Hi, we need our first satellite, and I'd like you to own the design. We sell pictures of fields, ports and storm damage to growers and insurers, and they want their own areas on the day they ask, not when someone else's queue allows. So it's a small Earth observation satellite for a 535 km orbit. Looking straight down, it should give ground pixels of 0.8 m or finer, in a strip at least 6 km wide. It has to turn 30 degrees towards a target within a minute, and we need to know where each picture lies to within 100 m. Plan on 50 a year. The first ones must reach customers soon, so don't hang the design on anything that takes a year to develop.

The launch slot allows 45 kg and a packed size of 720 mm along the push-off direction, 600 mm wide and 650 mm high. The launcher holds us by four collets on a rectangle 316 mm wide and 336 mm high. Each grips a round head of 30 mm with a 25 mm waist behind it, and centres on a cone seat 20 mm wide at the mouth, 12 mm at the bottom and 6 mm deep. Expect 10 g in any direction, and keep every vibration mode above 60 Hz. It must be electrically dead until it leaves the launcher. On the stand we charge and talk to it through a 21-way Micro-D umbilical (MIL-DTL-83513).

In orbit it runs on a 28 V bus, draws 60 W averaged over each orbit, shadow included, and should work for three years. Our ground stations receive pictures in X band and send commands in S band. Commands have to get through whichever way up it is.

---

**What 535 km asks for**

With a 2.5 micron sensor, a 0.8 m pixel needs a focal length of 2.5 µm × 535 km / 0.8 m = 1.67 m. I take 1.87 m, which gives 0.72 m.

An orbit lasts about 95 minutes, up to 36 of them in shadow. At 60 W it uses 95 Wh, 36 Wh of that from the battery.

At 45 kg and 10 g the launcher's four points carry 4.4 kN.

**Folding 1.87 m of focal length into the body**

A single lens or mirror of that focal length can't fit in a 720 mm package. Two mirrors fold it: a 270 mm primary of 660 mm radius and a 66 mm convex secondary 265 mm in front of it, with three corrector lenses behind.

The telescope is fixed and the satellite turns to aim it. A 45 degree pointing mirror would take up 270 mm in front of the barrel, and the package leaves only 650 - 582 = 68 mm there.

The secondary magnifies 1870/330 = 5.7 times, so a change in mirror spacing moves the focus by 5.7² + 1, or 33 times as much. With glass mirrors in an aluminium tube, one degree would shift focus by 265 × 23.6e-6 × 33 = 0.21 mm, against a depth of focus of about 0.05 mm. So mirrors, tube and backplate are all aluminium and grow together. The mirrors are turned, nickel plated and polished. Foil heaters and a blanket are to hold the tube at 20 °C, which a heat balance has to show.

Three titanium A-frames carry the telescope from the base deck and pass little heat. Titanium blades, soft toward the mirror's middle, carry the primary.

A geared stepper on an M6 × 0.5 screw moves the detector 2 mm each way. Two springs take up the play with up to 5.6 N each, and the carrier weighs a newton or two on the ground. The drive is rated at 100 N.

**Power that doesn't depend on where the camera looks**

Cells on one side wall (556 × 370 mm at 310 W/m²) give 64 W, or 40 W averaged over the orbit. That fails. One panel on each side gives 96 W, which averages 60 W with nothing spare. Two panels a side hold 0.62 m² of cells and give 192 W at their best voltage. Fixed to a body that faces the Earth, they would average 192/π = 61 W, again with nothing spare. So each wing turns about its boom.

The wing drive gives 0.3 N m × 84/24 = 1.05 N m. Two 1 kg panels of 626 mm chord have an inertia of 0.07 kg m², so reaching 3 degrees/s in one second takes 0.004 N m. The rest covers the friction of a cold bearing and slip ring. A 20 × 36 × 8 crossed roller bearing carries the shaft.

The battery is 21 cells, seven in series by three: 21 × 3.6 V × 3.3 Ah = 249 Wh. Each shadow uses 14% of it. Seven cells alone would lose 43% every orbit for three years.

**Wings that fold, hold and open**

Each wing folds in a Z against its side wall. A panel is two 0.5 mm aluminium skins on 5 mm of rigid foam.

Two aramid ties per wing, 336 mm apart, clamp the folded panels through metal eyelets, so the foam isn't squeezed. The panels pull 2 kg × 98 m/s² / 2 = 98 N on each tie, which is tensioned to 325 N. A thermal knife cuts it.

The springs of the two hinges that fold through 180 degrees give 0.20 N m when folded, the root hinge's gives 0.14 N m, and each still gives 0.08 N m at the end of opening. The latch takes about 0.02 N m there; what cold leads and pin friction take has to be measured. Viscous dampers limit the speed.

**Turning and knowing the direction**

With the wings open, the inertia is near 5 kg m²: 3.2 from the panels, 1.3 from the body and a little for the panels' own width. Turning 30 degrees in 60 s takes 4 × 5 × 0.52 / 60² = 0.003 N m and 0.09 N m s. Each of three wheels gives 0.025 N m. Its 0.36 kg steel rim stores 0.25 N m s at 5,000 rpm. Magnetic rods unload the wheels.

An error of 100 m on the ground is 0.19 mrad. Star trackers on the outer walls would add the body's warping to that, so both stand on the telescope's backplate. They look 94 degrees apart, because each is weak about its own line of sight.

**A box that hangs from four collets**

The collets hold an end panel, which leaves the telescope's mouth free. Each titanium foot sees 1.1 kN sideways at 50 mm. At its 18.6 mm thread relief, bored 5 mm, that gives 55 N m / 628 mm³ = 88 MPa, plus 9 MPa of pull, against a yield near 275 MPa.

Dowels carry the shear between panels. The worst one takes 4.4 kN × 273/340/2 = 1.8 kN lengthwise and 2.2 kN upright, 2.8 kN together. In the 5 mm side frame, of which 4.1 mm bears after the chamfers, that is about 137 MPa of bearing pressure, half of yield. One dowel of each set sits in a hole and the others in slots, so the panels don't fight each other.

**Made without moulds**

At 50 a year, and with the first units due soon, nothing waits for a casting or a mould. The deck and end panels are milled from plate to a 2 mm floor with 3 mm ribs. Frames and skins are laser cut, round parts are turned, and rails are sawn bar. Motors, bearings, trackers' cameras, radios, gyro, cells and release units are bought.

**Wiring and the order of work**

Wheels, drives, boxes and battery are built on the bench. The telescope is aligned on its own and then lowered onto the deck. The end panels and sides are equipped lying flat and closed round it, and the top closes the body. The tracker baffles, wings and release units follow. Each side wall, the front panel, the deck and the telescope part from the main harness at one plug, the bought units on them at plugs of their own, and the detector's two leads at the computer and the transmitter, so nothing is soldered inside the body.

The array leads run inside the panels, hinges and drive shafts. A wing comes off with two screws, and spent release units are changed from outside.

**Check against the brief**

- Pixel of 0.8 m: met, 0.72 m straight down. The 270 mm aperture blurs to about 0.55 µm / 0.27 m × 535 km = 1.1 m, so fine detail is soft.
- Strip of 6 km: met if at least 21 mm of the sensor's 24 mm window is active, which its maker has to confirm; all of it would give 6.9 km.
- 30 degrees in 60 s: met for the turn. How fast the wings settle is to be tested.
- Position within 100 m: to be tested, after calibration in orbit.
- 45 kg: not shown yet. The pieces come to about 41 kg, under a tenth below the limit; leads, glue and paint must be added, and the whole weighed.
- Packed size: met, about 643 × 541 × 582 mm of the 720 × 600 × 650 mm allowed, over feet, folded wings, tie ends and tracker baffles.
- Collets: met, 316 × 336 mm with the given heads.
- 10 g: feet, dowels and ties hold by calculation; the whole is to be tested.
- 60 Hz: to be tested. I estimate 85 Hz for the folded panels.
- 60 W: met while the wings face within 30 degrees of the sun. Tied straight to the battery, they give 2 × 3.2 A × 25 V = 160 W, and average 160 × 0.87 × 59/95 = 86 W before losses. At 50 degrees the 64 W left may not cover those, so the orbit's angle to the sun is to be asked of the buyer.
- 28 V bus: met as an unregulated bus, for which the trade allows 28 ± 6 V, or 22 to 34 V. It follows the battery from 28.7 down to 22 V; with 14% used in each shadow it stays above 7 × 3.6 = 25 V. That the bought units, thermal knives included, still work at 22 V is to be checked.
- Dead until release: met in the circuit. Switches in two feet each hold the bus open; ahead of them the battery still loses 75 µA, and what its protection module draws. Whether the launcher allows that is to be asked.
- Umbilical: met, 21 ways on the rear panel.
- X and S band: fitted. S-band antennas on opposite faces cover both ways up; coverage is to be tested.
- Three years: not shown. Some 16,600 battery cycles and the wheels' bearings need life tests, and with no thruster aboard, the orbit's decay by drag has to be worked out.
- 50 a year, the first ones soon: to be tested. No piece waits for a mould or a casting, but an optical shop must polish two mirrors for each satellite, 100 a year, and its pace isn't settled.

Weak spots still open: there is no spare wheel, which the buyer must agree to or have added, and the wheels have no isolators, so their vibration may reach the picture; if it measurably blurs it, they need them. The array diodes may reach an estimated 140 °C of their 150 °C limit, and need a better path for their heat. The array leads pass short unbushed stretches in the hinges, which need sleeves.

design.py (build123d, millimetres) builds the pieces and their assembly, and ends with product, the parts list, where each made piece names the folder of its shop programs. Its other words: bodies: what moves as one, the first standing still; joins: how the copies of a body hold; joints: a tree, each at 0 in the pose drawn; stops: copies that meet at the end of a range; couples: gears, screws, belts and cables; springs: their two ends; cables: drawn only; order: each copy with the way it comes from, and how far; show: about six seconds of the product at work; yearly: how many are made in a year; spec: the ratings, loads, sizes and flows of such a product; drives: what moves each axis; balances: it walks, flies, swims or balances. Part 1 of 4:

FILE: design.py
"""Earth observation satellite of the 40 kg class: a fixed telescope in a box bus, two sun-tracking Z-fold wings, three reaction wheels."""

import math
from collections import defaultdict
from functools import partial
from itertools import pairwise

from build123d import *


# Body
PANEL, FRONT_T, FRAME, SKIN = 10, 12, 5, 0.5  # milled panels, the one on the launcher, lattice frames, skins
END_X, HALF_W = 268, 184.5  # inner faces of the end panels and of the side skins
BASE_Z, RAIL_TOP, FRONT_TOP = 86, 456, 468
DECK_Z = BASE_Z + PANEL
GRID, RIB, FLOOR, RIM, POCKET_R = 40, 3, 2, 4, 8  # rib grid inside the panels; units mount on its crossings
GRID_Z = 111  # lowest row of crossings on the end panels
SIDE_X, SIDE_Z, SIDE_TAB = 281, (84, 458), (10, 12)
SIDE_WINDOWS = [  # x from, to, z from, to
    (-260, -150, 311, 444), (-130, -40, 311, 444), (-20, 132, 394, 444), (-20, 132, 311, 378), (152, 186, 311, 444), (205, 262, 311, 444),
    (-252, -166, 254, 293), (-252, -150, 105, 236), (-130, -80, 105, 293), (-60, -10, 105, 293), (10, 159, 254, 293), (177, 262, 254, 293),
    (10, 61, 105, 236), (80, 122, 105, 236), (142, 262, 105, 236)]
SIDE_PADS = [(-52, -4, 300, 326), (-52, -30, 300, 352), (20, 36, 300, 326)]
TOP_Y, BAY_X, BAY_WINDOW = 171, 143, (150, 258, -158, 158)
TOP_WINDOWS = [  # x from, to, y from, to
    (-254, -220, 22, 156), (-208, -178, 22, 156), (-166, -84, 22, 156), (-72, -42, 22, 156), (-30, 36, 22, 86), (48, 80, 22, 156), (92, 136, 22, 156),
    (-254, -216, -84, 6), (-204, -172, -156, 6), (-160, -130, -156, -112), (-160, -88, -48, 6), (-118, -88, -156, -112), (-76, 4, -156, -128),
    (-76, 4, -32, 6), (16, 38, -156, 6), (50, 80, -156, 6), (92, 136, -156, 6)]
BAY_HOLE = [(151, 62), (188, 112), (230, 112), (248, 84), (220, 24)]
WINDOW_R = 3
RAIL_W, RAIL_SCREW_Y, RAIL_SCREW_X = 25, 165, (-250, -180, -100, -20, 20, 100, 180, 250)
EDGE_X, EDGE_Y, EDGE_Z, EDGE_DEPTH = (-220, -140, -60, 60, 140, 220), (-140, -60, 60, 140), (121, 196, 271, 346, 421), 12  # panel screws
SHEAR_PIN, SHEAR_SEAT, SHEAR_SLOT, SHEAR_Y = (5, 16), 10.5, 2, (-100, 100)  # dowels that carry the launch loads from panel to panel, and the travel of their slots
FRONT_PIN_Z, REAR_PIN_Z, SIDE_SLOT_TURNS = (101, 441), 233, (90, 0)  # each side hangs on the front panel by a hole and a slot, and holds the rear panel by a slot
END_RAIL, END_RAIL_Y, END_RAIL_TOP_Y = (318, 12), (-120, -40, 40, 120), (-80, 0, 80)  # ties each end panel to the top frame
HOIST_D, HOIST_POINTS = 8, [(-160, 271), (160, 271), (0, 111), (0, 431)]  # threads for lifting eyes in the rear panel
FOOT_D, FOOT_L, FOOT_Y, FOOT_Z, FOOT_FLATS = 30, 50, 158, (114, 450), (22, 10)  # the feet end 6 beyond the trackers' baffles
FOOT_STUD, FOOT_PITCH, FOOT_RELIEF, FOOT_BORE = 20, 1, 1.6, 5
SEAT_Z, SEAT, SEAT_POST, SEAT_SCREW = 160, (56, 30, 6), (16, 14), 20
TIE_X, TIE_Z, CORD_D, CORD_WAY, CORD_STUB = 168, 267, 2, 8, 18  # two launch ties hold each folded wing on two posts, near the quarters of its chord
TIE_POST, TIE_FLATS, TIE_STUD, TIE_PAD = (22, 16), 19, 16, 28
KNIFE_D, KNIFE_THREAD, KNIFE_HEAD, KNIFE_NOSE, KNIFE_PLUG, FINE = 12, 10, 8, (10.6, 4), 5, 1  # a thermal knife screws into each post from outside; pitch of the fine threads
TIE_RAIL, TIE_RAIL_EDGE, TIE_RAIL_X, TIE_RAIL_Z = (520, 40, 10), 12, (-245, -140, 0, 140, 245), 245  # stiffens the wall behind the posts
CABLE_HOLE, JACK_HOLE, LUG = 8, 9, 4
SADDLE = (10, 15, 6)  # harness guides; a wall's hold only its own leads, and what runs from end to end lies on the deck
WALL_SADDLES, DECK_SADDLES = [(-60, 340, 90), (0, 300, 0), (100, 300, 0)], [(x, 179) for x in (-140, -60, 60, 140)]
BREAK, BREAK_HEEL, BREAK_Z = (52, 30, 3), 18, 21  # an angle with a socket, at which the leads of one panel part from the harness
WALL_BREAK_X, FRONT_BREAK, DECK_BREAK, PLATE_BREAK = 100, (-120, 131), (-60, -120), (-60, 80)

# Micro-D connectors to MIL-DTL-83513, with M2 jack posts and screws
JACK_PITCH = {9: 14.35, 21: 21.97}  # by the number of ways
D_FLANGE, D_BODY, D_SHELL, D_NOSE = (5.6, 7.8, 2.4), (-4.35, 6.8, 5), (-4.35, 6.3, 4.9), (-5.8, 4.7, 4.4)  # length over that pitch, width, height
D_PLAY, D_CORNER, D_TAIL, POST_HEX, POST_STUD = 0.2, 1.6, 22, 3.2, 6
D_MATE = D_FLANGE[2] + D_SHELL[2]

# Units on the top deck: middle, foot, half pitch of the screws, height, blend of the top edges, and the jack underneath with the wall that it passes
SOCKET_D, SOCKET_L, SOCKET_THREAD, COAX_D, COAX_PITCH = 8, 10, 5, 6.35, 25.4 / 36  # M8 and SMA connectors
PLUG_OUTLET, COAX_OUTLET = (22, 0, 19), (12, 0, 13.5)  # where the cables leave their angled plugs
MAGNETOMETER = dict(at=(-240, -124), foot=(50, 66), holes=(20, 29), high=25, blend=10, jack=(SOCKET_D, FRAME + SKIN))  # on the corner farthest from motors, magnets and array leads
SUN_SENSOR = dict(at=(-38, -80), foot=(62, 78), holes=(26, 35), high=23, blend=7, jack=(SOCKET_D, FRAME + SKIN))
NAV_ANTENNA = dict(at=(3, 126), foot=(56, 60), holes=(23, 26), high=16, blend=3, jack=(COAX_D, FRAME + SKIN))
MAST = dict(at=(-130, -80), foot=(46, 46), holes=(13.5, 13.5), high=48, jack=(COAX_D, FRAME + SKIN))
UNIT_FOOT = 3.5

# Units inside and underneath
RADIO = dict(foot=(52, 92), holes=(20, 40), high=26)
X_RADIO, S_RADIO = RADIO | dict(ports=[(0, 9), (0, 19)], coax=[(0, -20)]), RADIO | dict(ports=[(0, 15)], coax=[(0, -20), (-12, 10), (12, 10)])  # Micro-D on the side, SMA on the cover
GYRO = dict(at=(-20, -100), foot=(52, 52), holes=(20, 20), high=36, ports=[(0, 21)])
X_ANTENNA = dict(at=(-220, -20), foot=(56, 56), holes=(20, 20), high=12, jack=(COAX_D, PANEL))
S_PATCH = dict(at=(-220, 100), foot=(64, 64), holes=(20, 20), high=7, jack=(COAX_D, PANEL))  # takes commands while the telescope looks down
RADIO_AT = [(-140, 231), (140, 231)]
ROD_D, ROD_L, CLAMP_REACH, CLAMP_HIGH, CLAMP_W, CLAMP_FOOT = 14, 200, 14, 11, 10, 4
BASE_CLAMPS, FRONT_CLAMPS = [(-80, -160), (40, -160)], [[(-80, 151), (80, 151)], [(40, 231), (40, 351)]]
BOX, BOX_WALL, BOX_FRONT, BOX_POST, BOX_LUG, LID = (144, 104, 30), 2, 5, 8, (66, 60), 1.5
BOX_AT = {"Power": (100, 371, 0), "Computer": (-100, 371, 0), "Drive": (-100, 171, 180)}  # on the rear panel: y, z, turn
PORTS, PORT_PITCH, PORT_Z, PORT_WAYS, HEADER_PITCH = 7, 17, 16, 21, 15  # upright Micro-D connectors, and the headers behind them
POWER_PORTS = {"Power": (0, 1, 2, 3, 4), "Computer": (6,), "Drive": (0,)}  # these are keyed, so that no power lead fits a signal port
BOARD, BOX_BOARD, BOX_BOARD_HOLES, BOX_BOARD_Z = 1.6, (114, 82), (52, 36), 6
SAFETY_AT, UMBILICAL_AT = (0, 191), (0, 231)
BATTERY_AT, BATTERY, BATTERY_HOLES, TRAY, TRAY_FLOOR, BUS_PLATE = (100, 151), (144, 66, 60), (60, 40), 6, 2.3, 0.2
WELD_SLOT = (12, 1)  # over each cell; the welder's two tips stand on either side, so that its current passes through the cell's end
GUARD, GUARD_X, THERMISTOR_X = (60, 40, 5), -15, 35  # protection module and thermistor on the battery's side
CELL_D, CELL_L, CELL_PITCH, SERIES, PARALLEL = 18.4, 65, 20, 7, 3
CELL_BORE, SLEEVE, PAD, PAD_FITTED, PACK_HEATER = 19, (18.9, 18.6, 62), 1.5, 1, (90, 50, 0.3)  # the pads take up cells of 64.8 to 65.3

SCOPE_X, BARREL_D, BARREL_WALL, BARREL_FLANGE, BARREL_SCREW_R, APERTURE = 90, 320, 1.5, (344, 4), 166, 284
DECK_HOLE, TUBE_D, TUBE_WALL, TUBE_Z, TUBE_SEAT, BARREL_GAP = 304, 296, 2, (15, 349), (293, 15), 0.2  # the tube's ends are bored after welding; adhesive fills the barrel's gaps
HEATER_Z, HEATER_W, BLANKET_Z, BLANKET_T, MIRROR_HEATER = (40, 160, 280), 40, (27, 336), 3, (3, 24)
SPIDER_H, SPIDER_LIP, SPIDER_BORE, SPIDER_HUB, SPIDER_VANE = 16, 2, 280, 72, 3
PUSH_R, PUSH_GAP, CENTRING, CENTRING_SPIGOT = 27, 1, (28, 13, 7), (16, 4)  # three pairs of screws space and tilt the secondary, and three more centre it
SECONDARY_D, SECONDARY_H, SECONDARY_R, SECONDARY_STUB, SECONDARY_SCREW_R, HOOD_FLOOR, HOOD_GAP = 66, 14, 157.8, (14, 5), 20, 1.5, 0.5
HOLDER, HOLDER_STEM, HOLDER_BOSS, HOLDER_SCREW, HUB_FLOOR = (62, 9), 12, 20, (6, 3), 7  # the screws work on a cell, which holds the secondary by its stub alone
PRIMARY_D, PRIMARY_BORE, PRIMARY_H, PRIMARY_R, PRIMARY_BACK = 270, 62, 20, 660, 331
PRIMARY_CONIC, SECONDARY_CONIC = -1.04, -2.404
LENSES = {"Front lens": (160, 340), "Middle lens": (53, 200), "Field lens": (-72, 35)}  # radii; positive bulges toward the mirrors
MOUNT_ANGLES, FLEXURE_R, FLEXURE_W, FLEXURE_PAD, FLEXURE_BLADE, FLEXURE_FOOT, FLEXURE_WING, FLEXURE_ACCESS = (60, 180, 300), 90, 14, 4, 2, 10, 23, 7.5
FLEXURE_PIN, MIRROR_PIN, PIN_SEAT = 30, 4, 6  # dowels centre the primary, through its flexures, on the backplate; they slip into it and are bonded
PLATE_Z, PLATE_H, PLATE_SPIGOT = 339, 18, 10
PLATE_TOP = PLATE_Z + PLATE_H
BIPOD_R, BIPOD_T, BIPOD_FOOT, BIPOD_HEAD = 162, 8, 55, 10
LENS_D, LENS_CLEAR, LENS_EDGE, LENS_GAP, LENS_BARREL_D, LENS_BARREL_Z, LENS_FLANGE, LENS_SCREW_R, RETAINER_SCREW_R = 44, 40, 12, 4, 54, (-36, 39), (72, 4), 31.5, 24.5
LENS_RING, LENS_RING_FITTED, RETAINER_BORE, RETAINER_SCREWS = (39, 2.5), 2, 38, 6  # an O-ring presses the lenses on their seat, and takes up their tolerance and the barrel's expansion
BAFFLE_BORE, BAFFLE_L, BAFFLE_LAP = 50, 157, 6  # with the secondary's hood, it hides the sky from the sensor
FOCUS_H, FOCUS_WALL, FOCUS_X, FOCUS_ROD_Y, FOCUS_TRAVEL, FOCUS_PITCH = 48, 5, -52, 21, 2, 0.5
GUIDE_D, BUSH_D, BUSH_L, CARRIER_T, CARRIER_BOSS = 6, 10, 19, 8, 2
BIAS_X, BIAS_D, BIAS_WIRE, BIAS_COILS, BIAS_FREE, BIAS_SEAT = -38, 8, 0.6, 5, 24, (8.5, 1.5)  # two springs beside the guides take up their play and the nut's
LEAD_L, LEAD_HUB, LEAD_BORE, LEAD_FLANGE, LEAD_SET, THRUST_CAP = 26.5, 10, 9.2, (12.6, 1), 6, (23, 2, 9.7)
LEAD_PLAY = 0.15  # of the lead screw's flange under its cap; the two springs keep it on one face
DETECTOR, DETECTOR_HOLES, CARRIER, FOCUS_MAGNET = (62, 116), (27, 25), (62, 58), (0, -29)  # a Hall sensor on the detector's board reads the focus from the magnet
COLLAR, TRAP, SHROUD = (44, 41, 6.4), (51, 2.5), (50, 45, 9.4)  # the shroud slides over the collar and into the groove round it, which keeps the sensor dark

# Star trackers
TRACKER_AT, TRACKER_LEAN, TRACKER_SPREAD = (80, 433), 43, 47  # middle of the post's top, from the telescope's axis; rise of the pair; half the angle between them
TRACKER_SEAT, TRACKER_FACE, TRACKER_HOLES, TRACKER_PORT, BLOCK_SCREW, BLOCK_COUNTERBORE = (42, 23), 54, 20, (24, 15), 12, 8
POST_T, POST_X, POST_HOLES = 40, 100, (20, 13)
NECK_D, NECK_BORE, NECK_L, MOUTH_D, MOUTH_HOLE, SHADE_L, SHADE_Z, SHADE_SCREW, RING_T = 52, 44, 45, 84, 46, 157, 43, 10, 2
NECK_FLANGE, HOOP_Z, HOOP, MOUTH_LUGS, MOUTH_LUG = (58, 4), (45, 85, 122), (1.2, 2), (6, 45), (4, 3)  # hoops that stiffen the cone; lugs for the dust cover

# Reaction wheels
WHEEL_D, WHEEL_BORE, WHEEL_WALL_H, WHEEL_FOOT, WHEEL_HOLES, WHEEL_FLOOR, COVER_SCREW_R, WHEEL_PORT_Z = 104, 86, 20, (94, 4), 40, 3, 49.3, 12
JOURNAL_FIT, PILOT_PLAY = 0.004, 0.01  # of the ground shaft in its bearings, and in the flywheel
TOWER_D, TOWER_H, CAP_T, CAP_SCREW_R, LEAD_WAY = 49, 30, 3, 22.3, (7, 6)
SMALL_BEARING, BEARING_Z, WAVE_H = (8, 16, 5), (3, 29), 0.9
STATOR_D, STATOR_GAP_D, STACK, STATOR_Z, WINDING_H, ROTOR_BORE = 40, 25.5, 8, 13, 3.6, 17
FLY_D, FLY_BORE, FLY_H, FLY_WEB, FLY_Z, FLY_SQUARE, SPOKES, BALANCE_HOLES = 82, 62, 20, 4, 37.5, 6, 6, 24
FLY_HUB, FLY_PILOT, FLY_SPACER, BALANCED_AT = (16, 8), 4, 10.4, (0, 7)  # two set screws balance each rotor; their holes are found by spinning it
RING_BOARD, RING_BOARD_Z, RING_SCREW_R = (84, 51), 7, 38.5
COVER_WALL, COVER_FLANGE, COVER_EAVE, COVER_PEAK, COVER_CROWN = 1.5, 2.5, 23.5, 33, 24
SEAL_D, SEAL_CORD, SEAL_GROOVE = 89, 1.5, (2.2, 1.2)
BRACKET_T, BRACKET_W, BRACKET_AXIS, BRACKET_FOOT, BRACKET_FACE, BRACKET_GUSSET, BRACKET_WINDOW = 6, 110, 66, (-12, 47), 24, 5, 56
Z_WHEEL_AT, BRACKETS = (-120, 0), [(-200, -120, 0), (-120, 160, -90)]  # middle of the foot's back row of screws, turn

# Wing drive
AXIS_Z, WING_TILT = 420, 42
BOSS_D, BOSS_H, DRIVE_BACK, DRIVE_PLAN, DRIVE_HOLES, DRIVE_LID = 48, 9, -20, (-26, 44, -25, 25), 21, 3
ROLLER, ROLLER_Z, CLAMP_RING, CLAMP_SCREW_R = (20, 36, 8), -2, (45, 32, 2), 20.5
MODULE, GEAR_TEETH, PINION_TEETH, BACKLASH, GEAR_FACE, GEAR_Z, GEAR_SCREW_R, MAGNET_R = 0.5, 84, 24, 0.04, 4, -13, 6.8, 16
PINION_HUB, CENTRES = 6, MODULE * (GEAR_TEETH + PINION_TEETH) / 2
SHAFT_BORE, SHAFT_END, SHAFT_FLANGE, SHAFT_SPIGOT, FORK_SCREW, FORK_LUG = 5, -6, (31, 4), (9, 2), (13, -55), 6  # a driver reaches the fork's two screws past the open hinge
WING_SOCKET_L, LID_PINS, LID_SLOT = 8, [(38, -19), (38, 19)], 1  # the second dowel meets a slot with this travel, which points at the first
STEPPER_D, STEPPER_L, STEPPER_PILOT, STEPPER_SCREW_R, STEPPER_SHAFT, STEPPER_FLAT = 22, 40, 10, 8.5, (4, 14), 1.5
SLIP_D, SLIP_L, SLIP_FLANGE, SLIP_SCREW_R = 12.5, 22, (24, 2), 9.3

# Wings
ROOT_Y, YOKE_L, PANEL_L, CHORD, CORE, PANEL_GAP, NOTCH = 224, 312, 336, 626, 5, 1, 160
YOKE_D, YOKE_WALL, SOCKET_FLOOR, SOCKET_END, SOCKET_W, SOCKET_PIN = 10, 2, 16, 34, 18, 27
HINGE_W, EAR, EAR_R, EAR_PLAY, HINGE_BACK, HINGE_TOP, HINGE_OFFSET, NOSE, HINGE_OPEN, EAR_ROOM, HINGE_CORNER = 50, 6, 7, 0.1, 20, 13.5, 7, 8, 13, 5.5, 2.1
EYE_X = HINGE_W / 2 - EAR - EAR_PLAY
TONGUE_L, CHANNEL, FEED_Y = 35, 6, 78  # tongue bonded between the skins, and the harness's way through the core
JOURNAL_D, PIN_D, PIN_FLAT, PIN_STUB, ARBOR_D, ARBOR_L = 4, 5, 1.5, 2.5, 6.8, 26  # hinge pins, dry-lubricated, in bores reamed in line
DAMPER, DAMPER_SCREW, DAMPER_TAB, DAMPER_ROTOR = (11, 20), (-14, 9.5), 1.5, (7, 16)
LATCH_Z, LATCH_D, LATCH_HOLE, LATCH_IN, LATCH_STROKE = 10, 4, 4.2, 2, 2.5
SWITCH_D, SWITCH_AT = 3, (-16, 9.5)  # stop switch, bonded 0.5 past its switching point and drawn pressed
WIRE, COIL_D, COIL_PITCH, COILS, SPRING_LEG, SPRING_PRELOAD, SPRING_GAP, DOWEL_D, DOWEL_Y, DOWEL_SEAT = 1.2, 9, 1.3, 18, 19, 115, 1.4, 3, 16, 6.5  # spring and its stops
DOWEL_Z = (COIL_D + WIRE + DOWEL_D) / 2
EYELET_D, EYELET_FLANGE, EYELET_CONE, BUMPER_D, BUMPER_Y = 17.2, 24, 13, 10, 22  # what the folded wing is tied through and rests on
EYELET_THREAD, EYELET_RIM, EYELET_PIN = 14, 1.5, (2, 10.3)  # a collar screws onto each eyelet, by a pin spanner, so that a flange lies on both skins
TIE_END, TIE_COLLAR, TIE_SPRING, THIN_NUT = (5, 14.5), (6.6, 1.5, -1), (10, 5.2, 2.9), (8, 2.5)  # each tie's threaded end, and what tensions it
SNUBBER_D, SNUBBERS = 12, [(x, y) for x in (-290, 290) for y in (40, 300)]  # between the folded panels
EYELET_Y, PANEL_FACE = TIE_Z - (AXIS_Z - HINGE_OFFSET - YOKE_L), CORE / 2 + SKIN
HARNESS_HOLE, LINER = 7, (3, 0.8)  # the harness's way through each hinge half, and its bush
MODULES = {"Cell block": (95, 136, 3, 2), "Cell column": (58, 260, 1, 8), "Cell rung": (100, 72, 2, 3)}  # size, cells each way
BLOCK_X, BLOCK_Y, TIP_BLOCK_Y, COLUMN_X, COLUMN_Y, RUNG_Y = (-264, -168, 168, 264), (80, 252), (98, 235), 90, (154, 168), (78, 161, 244)

# Screws: pitch, clearance hole. Every screw, nut, stud and threaded pin goes in with thread locker; cap screws are A4, which isn't magnetic
PITCH = {2: 0.4, 2.5: 0.45, 3: 0.5, 4: 0.7, 5: 0.8, 6: 1.0, 8: 1.25}
CLEAR = {2: 2.4, 2.5: 2.9, 3: 3.4, 4: 4.5, 5: 5.5}
SUNK, LEAD_IN, BOND, PRESS = 2.24, 0.4, 0.05, 0.02  # countersunk head in diameters, chamfer of a seat, play of a bonded seat, interference
HEAD_SLOT = (1.5, 1.2)  # width and depth of a screwdriver's slot
CUT = Mode.SUBTRACT
UP, DOWN = (Align.CENTER, Align.CENTER, Align.MIN), (Align.CENTER, Align.CENTER, Align.MAX)
MIDDLE = [(0, 0)]


# Patterns of points. A spot is a place on a face, with z pointing out of it, as a screw's head does.

def corners(a, b, at=(0, 0)):
    return [(at[0] + i * a, at[1] + j * b) for i, j in ((-1, -1), (1, -1), (1, 1), (-1, 1))]


def polar(r, angle, across=0):
    c, s = math.cos(math.radians(angle)), math.sin(math.radians(angle))
    return r * c - across * s, r * s + across * c


def around(r, count, start=0, at=(0, 0)):
    return [(at[0] + x, at[1] + y) for x, y in (polar(r, start + 360 * k / count) for k in range(count))]


def spot(at, out):
    return Plane(at, z_dir=out).location


def above(z, points=MIDDLE):
    return [Pos(x, y, z) for x, y in points]


def below(z, points=MIDDLE):
    return [Pos(x, y, z) * Rot(180, 0, 0) for x, y in points]


def radial(r, z, angles):
    return [spot((*polar(r, a), z), (*polar(1, a), 0)) for a in angles]


def feet(unit, at=None):
    return corners(*unit["holes"], at or unit["at"])


def pair(pitch, at=(0, 0), turn=0):
    return around(pitch / 2, 2, turn, at)


def jack_points(ways):
    return pair(JACK_PITCH[ways])


def unit_ports(unit):
    """Spots of a unit's Micro-D sockets."""
    return [Plane((x, unit["holes"][1] - 4, z), x_dir=(1, 0, 0), z_dir=(0, 1, 0)).location for x, z in unit.get("ports", ())]


# Features, for use inside BuildPart

def block(x0, x1, y0, y1, z0, z1, radius=0, mode=Mode.ADD):
    with BuildSketch(Plane.XY.offset(z0)) as plan:
        window(x0, x1, y0, y1, radius)
    extrude(plan.sketch, z1 - z0, mode=mode)


def slab(length, width, z0, z1, radius=0, mode=Mode.ADD):
    block(-length / 2, length / 2, -width / 2, width / 2, z0, z1, radius, mode)


def disc(d, z0, z1, points=MIDDLE, mode=Mode.ADD):
    with Locations(*above(z0, points)):
        Cylinder(d / 2, z1 - z0, align=UP, mode=mode)


def bore(d, depth, spots):
    with Locations(*spots):
        Cylinder(d / 2, depth, align=DOWN, mode=CUT)


def lead_in(d, spots, size=LEAD_IN):
    with Locations(*spots):
        Cone(d / 2 - 0.1, d / 2 + size, size + 0.1, align=DOWN, mode=CUT)


def tapped(d, depth, spots):
    """A blind thread, with its core hole three pitches deeper."""
    bore(d, depth, spots)
    bore(d - PITCH[d], depth + 3 * PITCH[d], spots)


def countersunk(d, depth, spots):
    bore(CLEAR[d], depth, spots)
    lead_in(CLEAR[d], spots, (SUNK * d - CLEAR[d]) / 2)


def pressed(spots, d=DOWEL_D, depth=PIN_SEAT):
    """Seats of dowels."""
    bore(d - PRESS, depth, spots)


def located(spots, depth, d=DOWEL_D):
    """Holes that slide over dowels."""
    bore(d + PRESS, depth, spots)


def shear_hole(spots, depth, travel=0, dowel=SHEAR_PIN[0]):
    """Slides over a shear dowel; with travel it is a slot along the spot's x."""
    d = dowel + PRESS
    for at in spots:
        ends = [at * Pos(x, 0, 0) for x in sorted({-travel / 2, travel / 2})]
        bore(d, depth, ends)
        lead_in(d, ends)
        if travel:
            with BuildSketch(Plane(at * Plane.YZ.location)) as section:
                outline([(s * y, z) for s in (1, -1) for y, z in ((d / 2, -depth), (d / 2, -LEAD_IN), (d / 2 + LEAD_IN, 0))[::s]])
            extrude(section.sketch, travel / 2, both=True, mode=CUT)


def d_seat(spots, wall, ways=PORT_WAYS):
    """Cut-out and threads for a Micro-D socket, whose length lies along the spot's x."""
    pitch = JACK_PITCH[ways]
    with BuildSketch(*(Plane(at) for at in spots)) as cut_outs:
        RectangleRounded(pitch + D_BODY[0] + D_PLAY, D_BODY[1] + D_PLAY, D_CORNER)
    extrude(cut_outs.sketch, -wall, mode=CUT)
    tapped(2, min(wall, D_BODY[2]), [at * s for at in spots for s in above(0, jack_points(ways))])


def turned(*profile, mode=Mode.ADD):
    """Revolves (radius, z) corners about z; a third number chamfers that corner."""
    points = []
    for k, (r, z, *size) in enumerate(profile):
        here = Vector(r, z)
        points += [here + (Vector(*near[:2]) - here).normalized() * size[0] for near in (profile[k - 1], profile[(k + 1) % len(profile)])] if size else [here]
    with BuildSketch(Plane.XZ) as section:
        outline(points)
    revolve(section.sketch, Axis.Z, mode=mode)


def rib_grid(us, vs, keep, z0, z1):
    """Pockets between the ribs at us and vs, but for those that come within (u, v, radius) of keep."""
    cells = defaultdict(list)
    for u0, u1 in pairwise(us):
        for v0, v1 in pairwise(vs):
            if all(math.hypot(max(u0 - u, 0, u - u1), max(v0 - v, 0, v - v1)) > r for u, v, r in keep):
                cells[u1 - u0 - RIB, v1 - v0 - RIB].append(((u0 + u1) / 2, (v0 + v1) / 2))
    with BuildSketch(Plane.XY.offset(z0)) as pockets:
        for size, middles in cells.items():
            with Locations(*middles):
                RectangleRounded(*size, POCKET_R)
    extrude(pockets.sketch, z1 - z0, mode=CUT)


def ribs(low, high, through=0):
    """Rib lines of the grid between two edges, and a rim at each."""
    first = low + RIM - RIB / 2
    last = high - RIM + RIB / 2
    return [first, *(v for k in range(-12, 13) if first + 2.5 * POCKET_R < (v := through + k * GRID) < last - 2.5 * POCKET_R), last]


# Shapes, for use inside BuildSketch

def window(x0, x1, y0, y1, radius=0, mode=Mode.ADD):
    with Locations(((x0 + x1) / 2, (y0 + y1) / 2)):
        RectangleRounded(x1 - x0, y1 - y0, radius, mode=mode) if radius else Rectangle(x1 - x0, y1 - y0, mode=mode)


def circles(d, points=MIDDLE, mode=Mode.ADD):
    with Locations(*points):
        Circle(d / 2, mode=mode)


def outline(points, mode=Mode.ADD):
    face = Face(Wire.make_polygon([Vector(p) for p in points]))
    add(face if face.normal_at().Z > 0 else -face, mode=mode)


def both_sides(half):
    """The corners at +y, and their mirror images."""
    return [*half, *((x, -y) for x, y in reversed(half))]


def round_corners(sketch, radius, where=lambda v: True):
    """Fillets the true corners of a sketch."""
    edges = sketch.edges()
    ways = lambda v: [e.tangent_at(t) for e in edges for t in (0, 1) if (e.position_at(t) - Vector(v)).length < 1e-4]
    fillet([v for v in sketch.vertices() if where(v) and len(w := ways(v)) == 2 and abs(w[0].dot(w[1])) < 0.999], radius)


def gear_face(teeth):
    """Involute teeth of 20 degrees, with a gap on +x."""
    pitch = MODULE * teeth / 2
    base, root, tip = pitch * math.cos(math.radians(20)), pitch - 1.25 * MODULE, pitch + MODULE
    involute = lambda r: math.tan(a := math.acos(min(base / r, 1))) - a
    half = lambda r: math.degrees((math.pi * MODULE / 2 - BACKLASH) / (2 * pitch) + involute(pitch) - involute(r))
    radii, step, edges = (root, pitch, tip), 360 / teeth, []
    for a in (step * (k + 0.5) for k in range(teeth)):
        edges += [Edge.make_three_point_arc(*(polar(r, a - half(r)) for r in radii)),
                  Edge.make_three_point_arc(*(polar(tip, a + s * half(tip)) for s in (-1, 0, 1))),
                  Edge.make_three_point_arc(*(polar(r, a + half(r)) for r in reversed(radii))),
                  Edge.make_three_point_arc(polar(root, a + half(root)), polar(root, a + step / 2), polar(root, a + step - half(root)))]
    return Face(Wire(edges))


# Holes that two pieces share
SIDE_SCREWS = [(x, z) for x in EDGE_X for z in (BASE_Z + PANEL / 2, RAIL_TOP - PANEL / 2)] + [(s * (END_X + PANEL / 2), z) for s in (-1, 1) for z in EDGE_Z]
SIDE_PINS = [[(s * (END_X + PANEL / 2), z) for s in (-1, 1)] for z in (*FRONT_PIN_Z, REAR_PIN_Z)]  # at both ends, since one frame serves both sides
END_SCREWS, END_RAIL_SCREWS = [(y, BASE_Z + PANEL / 2) for y in EDGE_Y], [(y, RAIL_TOP - PANEL / 2) for y in END_RAIL_Y]
DECK_PINS, DECK_PIN_HOLES = [spot((END_X, y, PANEL / 2), (1, 0, 0)) for y in SHEAR_Y], [(y, BASE_Z + PANEL / 2) for y in SHEAR_Y]
TOP_SCREWS = [(x, s * RAIL_SCREW_Y) for x in RAIL_SCREW_X for s in (-1, 1)] + [(s * (END_X - PANEL / 2), y) for y in END_RAIL_TOP_Y for s in (-1, 1)]
FOOT_POINTS = [(s * FOOT_Y, z) for z in FOOT_Z for s in (-1, 1)]
DRIVE_SCREWS = corners(DRIVE_HOLES, DRIVE_HOLES, (0, AXIS_Z))
SEAT_SCREWS = [(-SEAT_SCREW, 0), (SEAT_SCREW, 0)]
TIE_POINTS, TIE_SCREWS = [(-TIE_X, TIE_Z), (TIE_X, TIE_Z)], [(x, TIE_RAIL_Z) for x in TIE_RAIL_X]
DECK_UNITS, EARTH_UNITS = (NAV_ANTENNA, SUN_SENSOR, MAGNETOMETER, MAST), (X_ANTENNA, S_PATCH)
BARREL_SCREWS = around(BARREL_SCREW_R, 8, 22.5)
BIPOD_FEET = [polar(BIPOD_R, a, s * BIPOD_FOOT) for a in MOUNT_ANGLES for s in (-1, 1)]
BIPOD_HEADS = [polar(BIPOD_R, a, s * BIPOD_HEAD) for a in MOUNT_ANGLES for s in (-1, 1)]
MIRROR_SCREWS = [polar(FLEXURE_R, a, s * FLEXURE_FOOT) for a in MOUNT_ANGLES for s in (-1, 1)]
FLEXURE_SCREWS = [polar(FLEXURE_R, a, s * FLEXURE_WING) for a in MOUNT_ANGLES for s in (-1, 1)]
MIRROR_PINS = [polar(FLEXURE_R + MIRROR_PIN, a) for a in MOUNT_ANGLES]
FLEXURE_PINS = [polar(FLEXURE_R, a, s * FLEXURE_PIN) for a in MOUNT_ANGLES for s in (-1, 1)]
PULL_SCREWS, PUSH_SCREWS, HEATER_WAY = around(SECONDARY_SCREW_R, 3), around(PUSH_R, 3), (140.5, 195)
POST_SCREWS, POST_PINS = corners(*POST_HOLES, (POST_X, 0)), [(POST_X, s * POST_HOLES[1]) for s in (-1, 1)]
TUBE_SCREW_ANGLES, TUBE_SCREW_Z = range(30, 360, 60), (TUBE_Z[0] + (SPIDER_H - SPIDER_LIP) / 2, PLATE_Z + PLATE_SPIGOT / 2)
FOCUS_SCREWS, GUIDES = corners(GRID, GRID), [(FOCUS_X, -FOCUS_ROD_Y), (FOCUS_X, FOCUS_ROD_Y)]
BIAS_POINTS = [(BIAS_X, y) for _, y in GUIDES]
WHEEL_SCREWS, COVER_SCREWS = corners(WHEEL_HOLES, WHEEL_HOLES), around(COVER_SCREW_R, 6, 30)
CAP_SCREWS, RING_SCREWS = around(CAP_SCREW_R, 4, 45), around(RING_SCREW_R, 3, 60)
BRACKET_SCREWS = [(x, y) for x in (0, GRID) for y in (-GRID, 0, GRID)]
BRACKET_PLACES = [Pos(x, y, DECK_Z) * Rot(0, 0, turn) for x, y, turn in BRACKETS]
BOX_SCREWS, LID_SCREWS = corners(*BOX_LUG), corners(BOX[0] / 2 - BOX_POST / 2, BOX[1] / 2 - BOX_POST / 2)
PORT_SPOTS = [Plane(((k - (PORTS - 1) / 2) * PORT_PITCH, -BOX[1] / 2, PORT_Z), x_dir=(0, 0, 1), z_dir=(0, -1, 0)).location for k in range(PORTS)]
BREAK_SEAT = Plane((0, -BREAK_HEEL, BREAK_Z), x_dir=(1, 0, 0), z_dir=(0, -1, 0)).location
TRACKER_JACK = Plane((0, *TRACKER_PORT), x_dir=(1, 0, 0), z_dir=(0, 1, 0)).location
CELL_X, CELL_Y = ([(k - (n - 1) / 2) * CELL_PITCH for k in range(n)] for n in (SERIES, PARALLEL))
BATTERY_SIDE = Pos(0, BATTERY[1] / 2, TRAY + BATTERY[2] / 2) * Rot(-90, 0, 0)
CLAMP_SCREWS, GEAR_SCREWS = around(CLAMP_SCREW_R, 4, 45), around(GEAR_SCREW_R, 4, 45)
SLIP_SCREWS, HALL_AT = around(SLIP_SCREW_R, 3, 60), (-MAGNET_R, 0)
FORK_SCREWS = around(FORK_SCREW[0], 2, FORK_SCREW[1])
FOCUS_PORT = spot((FOCUS_X - 17, 0, 10), (-1, 0, 0))
stepper_screws = lambda x: around(STEPPER_SCREW_R, 3, 0, (x, 0))
on_deck = lambda points: [(SCOPE_X + x, y) for x, y in points]
panel_edges = lambda thick, heights: [spot((s * HALF_W, z, thick - PANEL / 2), (s, 0, 0)) for z in heights for s in (-1, 1)]


# Body

def make_base_deck():
    m4 = corners(WHEEL_HOLES, WHEEL_HOLES, Z_WHEEL_AT) + [tuple((at * Pos(*p)).position)[:2] for at in BRACKET_PLACES for p in BRACKET_SCREWS]
    edges = [spot((x, s * HALF_W, PANEL / 2), (0, s, 0)) for x in EDGE_X for s in (-1, 1)] + [spot((s * END_X, y, PANEL / 2), (s, 0, 0)) for y in EDGE_Y for s in (-1, 1)]
    jacks = [unit["at"] for unit in EARTH_UNITS]
    keep = [(e.position.X, e.position.Y, 6) for e in edges + DECK_PINS] + [(SCOPE_X, 0, DECK_HOLE / 2 + 6)] + [(x, y, 7) for x, y in jacks + on_deck(BIPOD_FEET + BARREL_SCREWS)]
    with BuildPart() as deck:
        slab(2 * END_X, 2 * HALF_W, 0, PANEL)
        rib_grid(ribs(-END_X, END_X), ribs(-HALF_W, HALF_W), keep, FLOOR, PANEL)
        disc(DECK_HOLE, 0, PANEL, on_deck(MIDDLE), CUT)
        disc(JACK_HOLE, 0, PANEL, jacks, CUT)
        disc(4, 0, PANEL, m4, CUT)
        disc(3, 0, PANEL, BASE_CLAMPS + pair(GRID, DECK_BREAK) + feet(X_ANTENNA) + feet(S_PATCH) + on_deck(BARREL_SCREWS), CUT)
        countersunk(5, PANEL, below(0, on_deck(BIPOD_FEET)))
        tapped(4, EDGE_DEPTH, edges)
        pressed(DECK_PINS, SHEAR_PIN[0], SHEAR_SEAT)
    return deck.part


def end_panel(top, thick, pin_heights, solid):
    """Smooth outside (z = 0), ribbed inside; y is the height over the telescope's mouth."""
    edges, pins = panel_edges(thick, EDGE_Z), panel_edges(thick, pin_heights)
    keep = [(e.position.X, e.position.Y, 6) for e in edges + pins] + [(u, v, 6) for u, v in END_SCREWS + END_RAIL_SCREWS] + solid
    block(-HALF_W, HALF_W, SIDE_Z[0], top, 0, thick)
    rib_grid(ribs(-HALF_W, HALF_W), ribs(SIDE_Z[0], top, GRID_Z), keep, FLOOR, thick)
    countersunk(4, thick, below(0, END_SCREWS + END_RAIL_SCREWS))
    tapped(4, EDGE_DEPTH, edges)
    pressed(pins, SHEAR_PIN[0], SHEAR_SEAT)


def make_front_panel():
    with BuildPart() as panel:
        end_panel(FRONT_TOP, FRONT_T, FRONT_PIN_Z, [(u, v, FOOT_D / 2 + 2) for u, v in FOOT_POINTS] + [(u, v, 6) for u, v in DECK_PIN_HOLES])
        disc(FOOT_STUD, 0, FRONT_T, FOOT_POINTS, CUT)
        for at, travel in zip(DECK_PIN_HOLES, (0, SHEAR_SLOT)):
            shear_hole(above(FRONT_T, [at]), SHEAR_PIN[1] - SHEAR_SEAT + 1, travel)
        tapped(3, 6, above(FRONT_T, [p for at in RADIO_AT for p in feet(RADIO, at)] + sum(FRONT_CLAMPS, []) + pair(GRID, FRONT_BREAK, 90)))
    return panel.part


def make_rear_panel():
    lugs = [p for y, z, _ in BOX_AT.values() for p in corners(*BOX_LUG, (y, z))]
    with BuildPart() as panel:
        end_panel(SIDE_Z[1], PANEL, [REAR_PIN_Z], [(u, v, 6) for u, v in (SAFETY_AT, UMBILICAL_AT, *HOIST_POINTS)] + [(u, v, 4) for u, v in lugs])
        d_seat(below(0, [SAFETY_AT, UMBILICAL_AT]), PANEL)
        for d, points in ((4, lugs + corners(*BATTERY_HOLES, BATTERY_AT)), (HOIST_D, HOIST_POINTS)):
            disc(d, 0, PANEL, points, CUT)
            lead_in(d, below(0, points))
    return panel.part


def side_outline():
    window(-SIDE_X, SIDE_X, *SIDE_Z, 2)
    window(-SIDE_X - SIDE_TAB[0], -SIDE_X + SIDE_TAB[0], SIDE_Z[1] - SIDE_TAB[1], SIDE_Z[1], 2)


def side_holes():
    circles(BOSS_D + 0.4, [(0, AXIS_Z)], CUT)
    circles(TIE_STUD + 0.4, TIE_POINTS, CUT)


def make_side_frame():
    with BuildSketch() as windows:
        for size in SIDE_WINDOWS:
            window(*size, WINDOW_R)
        for size in SIDE_PADS:
            window(*size, WINDOW_R, CUT)
        circles(2 * (math.hypot(DRIVE_HOLES, DRIVE_HOLES) + 6), [(0, AXIS_Z)], CUT)
        circles(TIE_PAD, TIE_POINTS, CUT)
        window(-SEAT[0] / 2, SEAT[0] / 2, SEAT_Z - SEAT[1] / 2, SEAT_Z + SEAT[1] / 2, 12, CUT)
    with BuildPart() as frame:
        with BuildSketch():
            side_outline()
            add(windows.sketch, mode=CUT)
            side_holes()
        extrude(amount=FRAME)
        countersunk(4, FRAME, above(FRAME, SIDE_SCREWS + TIE_SCREWS))
        countersunk(3, FRAME, above(FRAME, DRIVE_SCREWS))
        for points, travel, turn in zip(SIDE_PINS, (0, SHEAR_SLOT, SHEAR_SLOT), (0, *SIDE_SLOT_TURNS)):
            shear_hole([at * Rot(0, 0, turn) for at in below(0, points)], FRAME, travel)
        bore(3, FRAME, above(FRAME, [(x, SEAT_Z) for x, _ in SEAT_SCREWS]))
    return frame.part


def make_side_skin():
    with BuildPart() as skin:
        with BuildSketch():
            window(-END_X - PANEL, END_X + PANEL, BASE_Z, RAIL_TOP, 1)
            side_holes()
            circles(SHEAR_PIN[0] + SHEAR_SLOT, sum(SIDE_PINS, []), CUT)
            circles(CLEAR[4], SIDE_SCREWS + TIE_SCREWS, CUT)
            circles(CLEAR[3], DRIVE_SCREWS, CUT)
        extrude(amount=SKIN)
    return skin.part


def make_top_rail():
    with BuildPart() as rail:
        block(-END_X, END_X, 0, RAIL_W, 0, PANEL)
        tapped(4, EDGE_DEPTH, [spot((x, 0, PANEL / 2), (0, -1, 0)) for x in EDGE_X])
        disc(3, 0, PANEL, [(x, HALF_W - RAIL_SCREW_Y) for x in RAIL_SCREW_X], CUT)
    return rail.part


def make_end_rail():
    """z = 0 lies on the end panel."""
    long, deep = END_RAIL
    with BuildPart() as rail:
        block(-long / 2, long / 2, 0, PANEL, 0, deep)
        disc(4, 0, deep, [(x, PANEL / 2) for x in END_RAIL_Y], CUT)
        bore(3, PANEL, [spot((x, PANEL, PANEL / 2), (0, 1, 0)) for x in END_RAIL_TOP_Y])
    return rail.part


def make_tie_rail():
    """The posts stand on y = 0."""
    long, wide, deep = TIE_RAIL
    with BuildPart() as rail:
        block(-long / 2, long / 2, TIE_RAIL_EDGE - wide, TIE_RAIL_EDGE, 0, deep)
        disc(TIE_STUD, 0, deep, pair(2 * TIE_X), CUT)
        disc(4, 0, deep, [(x, z - TIE_Z) for x, z in TIE_SCREWS], CUT)
        disc(3, 0, deep, [p for at in pair(2 * WALL_BREAK_X) for p in pair(GRID, at)], CUT)
    return rail.part


def make_harness_bracket():
    long, leg, thick = BREAK
    with BuildPart() as bracket:
        block(-long / 2, long / 2, -BREAK_HEEL, leg - BREAK_HEEL, 0, thick)
        block(-long / 2, long / 2, -BREAK_HEEL, thick - BREAK_HEEL, thick, leg)
        disc(CLEAR[3], 0, thick, pair(GRID), CUT)
        d_seat([BREAK_SEAT], thick)
    return bracket.part


def make_top_frame():
    with BuildPart() as frame:
        with BuildSketch():
            window(-END_X, END_X, -TOP_Y, TOP_Y, 2)
            for size in (*TOP_WINDOWS, BAY_WINDOW):
                window(*size, WINDOW_R, CUT)
            circles(JACK_HOLE, [unit["at"] for unit in DECK_UNITS], CUT)
        extrude(amount=FRAME)
        countersunk(3, FRAME, above(FRAME, TOP_SCREWS))
        disc(3, 0, FRAME, [p for unit in DECK_UNITS for p in feet(unit)], CUT)
    return frame.part


def make_top_skin():
    with BuildPart() as skin:
        with BuildSketch():
            window(-END_X, BAY_X, -TOP_Y, TOP_Y, 2)
            circles(JACK_HOLE, [unit["at"] for unit in DECK_UNITS], CUT)
            circles(CLEAR[3], [p for p in TOP_SCREWS if p[0] < BAY_X], CUT)
        extrude(amount=SKIN)
    return skin.part


def make_bay_cover():
    with BuildSketch() as hole:
        outline(both_sides(BAY_HOLE))
        round_corners(hole, 10)
    with BuildPart() as cover:
        with BuildSketch():
            window(BAY_X + SKIN, END_X, -TOP_Y, TOP_Y, 2)
            add(hole.sketch, mode=CUT)
            circles(CLEAR[3], [p for p in TOP_SCREWS if p[0] > BAY_X], CUT)
        extrude(amount=SKIN)
    return cover.part


def make_separation_foot():
    """The launcher's collet grips the head; its cone sits in the cup."""
    r, waist, stud = FOOT_D / 2, FOOT_D / 2 - 2.5, FOOT_STUD / 2
    with BuildPart() as foot:
        turned((FOOT_BORE / 2, 0.3 - FRONT_T), (stud, 0.3 - FRONT_T, 0.6), (stud, -FOOT_RELIEF), (stud - 0.7, -FOOT_RELIEF), (stud - 0.7, 0), (r, 0, 0.5), (r, 12), (waist, 17),
               (waist, FOOT_L - 17), (r, FOOT_L - 12), (r, FOOT_L, 2), (10, FOOT_L), (6, FOOT_L - 6), (FOOT_BORE / 2, FOOT_L - 6))
        for s in (-1, 1):  # spanner flats
            block(*sorted((s * FOOT_FLATS[0] / 2, s * r)), -r, r, (FOOT_L - FOOT_FLATS[1]) / 2, (FOOT_L + FOOT_FLATS[1]) / 2, mode=CUT)
    return foot.part


def make_hold_down_seat():
    """The folded yoke lies in the slot of its post."""
    boom = ROOT_Y + HINGE_OFFSET - (HALF_W + SKIN + FRAME)
    with BuildPart() as seat:
        slab(*SEAT[:2], 0, SEAT[2], 12)
        slab(*SEAT_POST, SEAT[2], boom + YOKE_D / 2, 1)
        slab(YOKE_D + 0.6, SEAT[1], boom - YOKE_D / 2, boom + YOKE_D / 2, mode=CUT)
        countersunk(3, SEAT[2], above(SEAT[2], SEAT_SCREWS))
    return seat.part


TIE_LOW = -FRAME - SKIN - TIE_RAIL[2]
TIE_H = ROOT_Y + 3 * HINGE_OFFSET - PANEL_FACE - EYELET_RIM - (HALF_W + SKIN + FRAME)  # from the side frame to the folded wing's eyelet
TIE_TOP, TIE_CONE = TIE_H - KNIFE_HEAD, (KNIFE_NOSE[0] - CORD_WAY) / 2


def make_tie_post():
    """Stands on the side frame at z = 0 and screws into the rail; the release unit screws into its top, and that unit's socket into its stud."""
    foot, head, stud, knife, core = (d / 2 for d in (*TIE_POST, TIE_STUD, KNIFE_D, KNIFE_D - FINE))
    with BuildPart() as post:
        turned((knife, TIE_LOW), (stud, TIE_LOW, 0.6), (stud, -2), (stud - 0.7, -2), (stud - 0.7, 0), (foot, 0), (foot, 14), (head, TIE_TOP), (knife, TIE_TOP),
               (knife, TIE_TOP - KNIFE_THREAD), (core, TIE_TOP - KNIFE_THREAD), (core, TIE_LOW + KNIFE_THREAD), (knife, TIE_LOW + KNIFE_THREAD))
        for s in (-1, 1):  # spanner flats
            block(*sorted((s * TIE_FLATS / 2, s * foot)), -foot, foot, 2, 12, mode=CUT)
    return post.part


# Telescope

def ring(outer, inner, high, holes=(), hole_d=0):
    with BuildPart() as part:
        with BuildSketch():
            circles(outer)
            circles(inner, mode=CUT)
            if holes:
                circles(hole_d, holes, CUT)
        extrude(amount=high)
    return part.part


def make_barrel():
    return ring(BARREL_D, BARREL_D - 2 * BARREL_WALL, BASE_Z)


def make_barrel_flange():
    return ring(BARREL_FLANGE[0], BARREL_D + 2 * BARREL_GAP, BARREL_FLANGE[1], BARREL_SCREWS, CLEAR[3])


def make_barrel_vane():
    return ring(BARREL_D - 2 * (BARREL_WALL + BARREL_GAP), APERTURE, BARREL_WALL)

def make_camera_tube():
    long = TUBE_Z[1] - TUBE_Z[0]
    with BuildPart() as tube:
        add(ring(TUBE_D, TUBE_D - 2 * TUBE_WALL, long))
        bore(*TUBE_SEAT, above(long) + below(0))
        bore(CLEAR[3], 2 * TUBE_WALL, [s for z in TUBE_SCREW_Z for s in radial(TUBE_D / 2, z - TUBE_Z[0], TUBE_SCREW_ANGLES)])
    return tube.part


SPIGOT_D = TUBE_SEAT[0] - 2 * BOND


def make_spider():
    with BuildSketch() as openings:
        circles(SPIDER_BORE)
        circles(SPIDER_HUB, mode=CUT)
        with PolarLocations(SPIDER_BORE / 4, 3):
            Rectangle(SPIDER_BORE / 2 + 2, SPIDER_VANE, mode=CUT)
        round_corners(openings, 7)
    with BuildPart() as spider:
        turned((0, 0), (TUBE_D / 2, 0), (TUBE_D / 2, SPIDER_LIP), (SPIGOT_D / 2, SPIDER_LIP), (SPIGOT_D / 2, SPIDER_H, LEAD_IN), (0, SPIDER_H))
        extrude(openings.sketch, SPIDER_H, mode=CUT)
        disc(HOLDER[0] + 2, HUB_FLOOR, SPIDER_H, mode=CUT)
        bore(CENTRING_SPIGOT[0], SPIDER_H, above(SPIDER_H))
        disc(CLEAR[3], 0, SPIDER_H, PULL_SCREWS, CUT)
        disc(4, 0, SPIDER_H, PUSH_SCREWS, CUT)
        bore(3, (SPIGOT_D - SPIDER_BORE) / 2 + 1, radial(SPIGOT_D / 2, (SPIDER_H + SPIDER_LIP) / 2, TUBE_SCREW_ANGLES))
    return spider.part


CENTRING_SCREWS = radial(CENTRING[0] / 2, -CENTRING[2] / 2, MOUNT_ANGLES)


def make_centring_ring():
    """Lies under the spider's hub; its three screws push the stem of the secondary's cell sideways."""
    (outer, inner, high), (spigot, deep) = CENTRING, CENTRING_SPIGOT
    with BuildPart() as collar:
        turned((inner / 2, -high), (outer / 2, -high), (outer / 2, 0), (spigot / 2 - BOND, 0), (spigot / 2 - BOND, deep, LEAD_IN), (inner / 2, deep))
        bore(3, outer / 2 - 2, CENTRING_SCREWS)
    return collar.part


def sag(radius, r, conic=0):
    return r ** 2 / radius / (1 + math.sqrt(1 - (1 + conic) * (r / radius) ** 2))


STEM_END, STUB_SEAT = -PUSH_GAP - HUB_FLOOR - CENTRING[2], HOLDER[1] + HOOD_FLOOR + HOOD_GAP - SECONDARY_STUB[1]


def make_secondary_cell():
    """Takes the adjusting screws and the hood; z = 0 is its underside. Nothing but the mirror's stub touches it, so its bending stays out of the mirror."""
    (d, thick), stem, boss, seat, way, (head, sunk) = HOLDER, HOLDER_STEM / 2, HOLDER_BOSS / 2 - BOND, SECONDARY_STUB[0] / 2 + BOND, CLEAR[3] / 2, HOLDER_SCREW
    with BuildPart() as cell:
        turned((head / 2, STEM_END), (stem, STEM_END, LEAD_IN), (stem, 0), (d / 2, 0), (d / 2, thick), (boss, thick), (boss, thick + HOOD_FLOOR, LEAD_IN), (seat, thick + HOOD_FLOOR, LEAD_IN),
               (seat, STUB_SEAT), (way, STUB_SEAT), (way, STEM_END + sunk), (head / 2, STEM_END + sunk))
        disc(3, 0, thick, PULL_SCREWS, CUT)
    return cell.part


def make_secondary_mirror():
    """A convex hyperboloid; its last microns are polished into the nickel."""
    r, stub, long = SECONDARY_D / 2, SECONDARY_STUB[0] / 2, SECONDARY_STUB[1]
    face = [(at, SECONDARY_H - sag(SECONDARY_R, at, SECONDARY_CONIC)) for at in (r * k / 12 for k in range(13))]
    with BuildPart() as mirror:
        with BuildSketch(Plane.XZ):
            with BuildLine():
                Polyline(face[0], (0, -long), (stub - LEAD_IN, -long), (stub, LEAD_IN - long), (stub, 0), (r, 0), face[-1])
                Spline(*face)
            make_face()
        revolve(axis=Axis.Z)
        tapped(3, 8, below(-long))
    return mirror.part


def make_secondary_hood():
    r, high = SPIDER_HUB / 2, 44
    with BuildPart() as hood:
        turned((HOLDER_BOSS / 2, 0), (r, 0), (r + 6, high), (r + 4.5, high), (r - 1.5, HOOD_FLOOR), (HOLDER_BOSS / 2, HOOD_FLOOR))
    return hood.part


def make_primary_mirror():
    """A concave hyperboloid, with its back on z = 0; its last microns are polished into the nickel."""
    r, hole = PRIMARY_D / 2, PRIMARY_BORE / 2
    face = [(at, PRIMARY_H + sag(PRIMARY_R, at, PRIMARY_CONIC)) for at in (hole + (r - hole) * k / 12 for k in range(13))]
    with BuildPart() as mirror:
        with BuildSketch(Plane.XZ):
            with BuildLine():
                Polyline(face[0], (hole, 0), (r, 0), face[-1])
                Spline(*face)
            make_face()
        revolve(axis=Axis.Z)
        bore(38, 16, below(0, around(59, 6, 30)))
        bore(46, 20, below(0, [polar(107, a + turn) for a in MOUNT_ANGLES for turn in (30, 60, 90)]))
        tapped(4, 10, below(0, MIRROR_SCREWS))
        bore(DOWEL_D + 2 * BOND, PIN_SEAT + 0.5, below(0, MIRROR_PINS))
    return mirror.part


FLEXURE_H, FLEXURE_L = PLATE_TOP - PRIMARY_BACK, (2 * FLEXURE_FOOT + 10, 12, 2 * FLEXURE_PIN + 8)  # lengths of foot, blade and head


def make_mirror_flexure():
    """Stiff along the mirror's rim, soft toward its middle."""
    high, (foot, blade, head) = FLEXURE_H, FLEXURE_L
    with BuildPart() as flexure:
        slab(FLEXURE_W, foot, 0, FLEXURE_PAD)
        slab(FLEXURE_BLADE, blade, FLEXURE_PAD, high)
        slab(FLEXURE_W, head, high, high + FLEXURE_PAD)
        disc(CLEAR[4], 0, FLEXURE_PAD, [(0, -FLEXURE_FOOT), (0, FLEXURE_FOOT)], CUT)
        disc(FLEXURE_ACCESS, high, high + FLEXURE_PAD, [(0, -FLEXURE_FOOT), (0, FLEXURE_FOOT)], CUT)
        disc(CLEAR[4], high, high + FLEXURE_PAD, [(0, -FLEXURE_WING), (0, FLEXURE_WING)], CUT)
        located(above(high + FLEXURE_PAD, [(0, -FLEXURE_PIN), (0, FLEXURE_PIN)]), FLEXURE_PAD)
        pressed(below(0, [(MIRROR_PIN, 0)]), depth=FLEXURE_PAD)
    return flexure.part


def make_backplate():
    lens_screws = around(LENS_SCREW_R, 4)
    keep = [(0, 0, LENS_FLANGE[0] / 2)] + [(*polar(FLEXURE_R, a, t), 9) for a in MOUNT_ANGLES for t in (-FLEXURE_WING, 0, FLEXURE_WING)] + [(x, y, 6) for x, y in POST_SCREWS + FLEXURE_PINS]
    keep += [(x, y, 1) for x, y in (*corners(3 * GRID, 3 * GRID), (FOCUS_X, 0))]  # solid under the focus housing's wall, which keeps the light out
    lines = [k * GRID for k in range(-3, 4)]
    with BuildPart() as plate:
        with BuildSketch(Plane.XY.offset(PLATE_SPIGOT)) as top:
            circles(TUBE_D + 4)
            with PolarLocations(BIPOD_R - 10, 3, MOUNT_ANGLES[0]):
                Rectangle(36, 2 * BIPOD_HEAD + 20)
            round_corners(top, 7)
        extrude(amount=PLATE_H - PLATE_SPIGOT)
        turned((0, 0), (SPIGOT_D / 2, 0, LEAD_IN), (SPIGOT_D / 2, PLATE_SPIGOT), (0, PLATE_SPIGOT))
        rib_grid(lines, lines, keep + [(x, y, 1) for a, b in ((2, 3), (3, 2)) for x, y in corners(a * GRID, b * GRID)], RIB, PLATE_H)
        with BuildSketch() as windows:
            with PolarLocations(FLEXURE_R, 3, MOUNT_ANGLES[0]):
                RectangleRounded(FLEXURE_W + 4, 2 * FLEXURE_FOOT + 16, 3.5)
        extrude(amount=PLATE_H, mode=CUT)
        bore(LENS_BARREL_D, PLATE_H, above(PLATE_H))
        lead_in(LENS_BARREL_D, above(PLATE_H))
        disc(CLEAR[5], 0, PLATE_H, BIPOD_HEADS, CUT)
        disc(CABLE_HOLE, 0, PLATE_H, [polar(*HEATER_WAY)], CUT)
        countersunk(4, PLATE_H, below(0, POST_SCREWS))
        pressed(above(PLATE_H, FLEXURE_PINS + POST_PINS))
        tapped(4, 10, above(PLATE_H, FLEXURE_SCREWS + FOCUS_SCREWS))
        tapped(3, 8, above(PLATE_H, lens_screws + feet(GYRO) + pair(GRID, PLATE_BREAK)))
        tapped(3, 6, radial(SPIGOT_D / 2, PLATE_SPIGOT / 2, TUBE_SCREW_ANGLES))
    return plate.part


BIPOD_H = PLATE_Z + PLATE_SPIGOT - DECK_Z


def make_bipod():
    """An A-frame that carries the camera and lets little heat through."""
    half = [(4, BIPOD_H - 30), (BIPOD_FOOT - 7, 22), (BIPOD_FOOT - 7, 0), (BIPOD_FOOT + 7, 0), (BIPOD_FOOT + 7, 22), (BIPOD_HEAD + 7, BIPOD_H - 22), (BIPOD_HEAD + 7, BIPOD_H)]
    with BuildPart() as bipod:
        with BuildSketch() as plan:
            outline([*half, *((-x, y) for x, y in reversed(half))])
            round_corners(plan, 3, lambda v: abs(v.X) < 5)
        extrude(amount=BIPOD_T / 2, both=True)
        tapped(5, 12, [spot((s * BIPOD_FOOT, 0, 0), (0, -1, 0)) for s in (-1, 1)] + [spot((s * BIPOD_HEAD, BIPOD_H, 0), (0, 1, 0)) for s in (-1, 1)])
    return bipod.part


LENS_SEAT = LENS_BARREL_Z[1] - LENS_RING_FITTED - 3 * LENS_EDGE - 2 * LENS_GAP


def make_lens_barrel():
    """Its flange lies on the backplate at z = 0."""
    (low, top), r, spigot, (flange, thick) = LENS_BARREL_Z, LENS_BARREL_D / 2 - 0.02, (BAFFLE_BORE - 2 * BOND) / 2, LENS_FLANGE
    with BuildPart() as barrel:
        turned((LENS_CLEAR / 2, low), (spigot, low, LEAD_IN), (spigot, low + BAFFLE_LAP), (r, low + BAFFLE_LAP, LEAD_IN), (r, 0), (flange / 2, 0), (flange / 2, thick), (r, thick),
               (r, top), (LENS_D / 2, top, LEAD_IN), (LENS_D / 2, LENS_SEAT), (LENS_CLEAR / 2, LENS_SEAT))
        disc(CLEAR[3], 0, thick, around(LENS_SCREW_R, 4), CUT)
        tapped(2, 6, above(top, around(RETAINER_SCREW_R, RETAINER_SCREWS)))
    return barrel.part


def make_primary_baffle():
    return ring(LENS_BARREL_D, BAFFLE_BORE, BAFFLE_L)


def make_lens_spacer():
    return ring(LENS_D - 2 * BOND, LENS_CLEAR, LENS_GAP)


def make_lens_retainer():
    return ring(LENS_BARREL_D + 2, RETAINER_BORE, LID, around(RETAINER_SCREW_R, RETAINER_SCREWS), CLEAR[2])


def make_focus_housing():
    """Keeps stray light from the lenses, and carries the focus motor and the guide rods."""
    roof, room = FOCUS_H - FOCUS_WALL, LENS_FLANGE[0] + 4
    with BuildPart() as housing:
        with BuildSketch() as walls:
            circles(room + 6)
            window(FOCUS_X - 17, 0, -FOCUS_ROD_Y - 8, FOCUS_ROD_Y + 8)
            round_corners(walls, 7)
        extrude(amount=FOCUS_H)
        with BuildSketch() as foot:
            window(-GRID - 7, GRID + 7, -GRID - 7, GRID + 7, 7)
            window(FOCUS_X - 17, 0, -FOCUS_ROD_Y - 8, FOCUS_ROD_Y + 8, 7)
            round_corners(foot, 7)
        extrude(amount=LUG)
        with BuildSketch() as inside:
            circles(room)
            window(FOCUS_X - 14, 0, -13, 13, 10)
            round_corners(inside, 7)
        extrude(amount=roof, mode=CUT)
        bore(*TRAP, above(FOCUS_H))
        disc(COLLAR[0], roof, FOCUS_H + COLLAR[2])
        disc(COLLAR[1], roof, FOCUS_H + COLLAR[2], mode=CUT)
        bore(3 + BOND, 2, above(FOCUS_H, [FOCUS_MAGNET]))
        disc(STEPPER_PILOT + 0.1, roof, FOCUS_H, [(FOCUS_X, 0)], CUT)
        disc(CLEAR[2], roof, FOCUS_H, stepper_screws(FOCUS_X), CUT)
        disc(CLEAR[4], 0, LUG, FOCUS_SCREWS, CUT)
        tapped(4, 9, above(FOCUS_H, GUIDES))
        bore(*BIAS_SEAT, above(FOCUS_H, BIAS_POINTS))
        bore(CABLE_HOLE, 5, [FOCUS_PORT])
    return housing.part
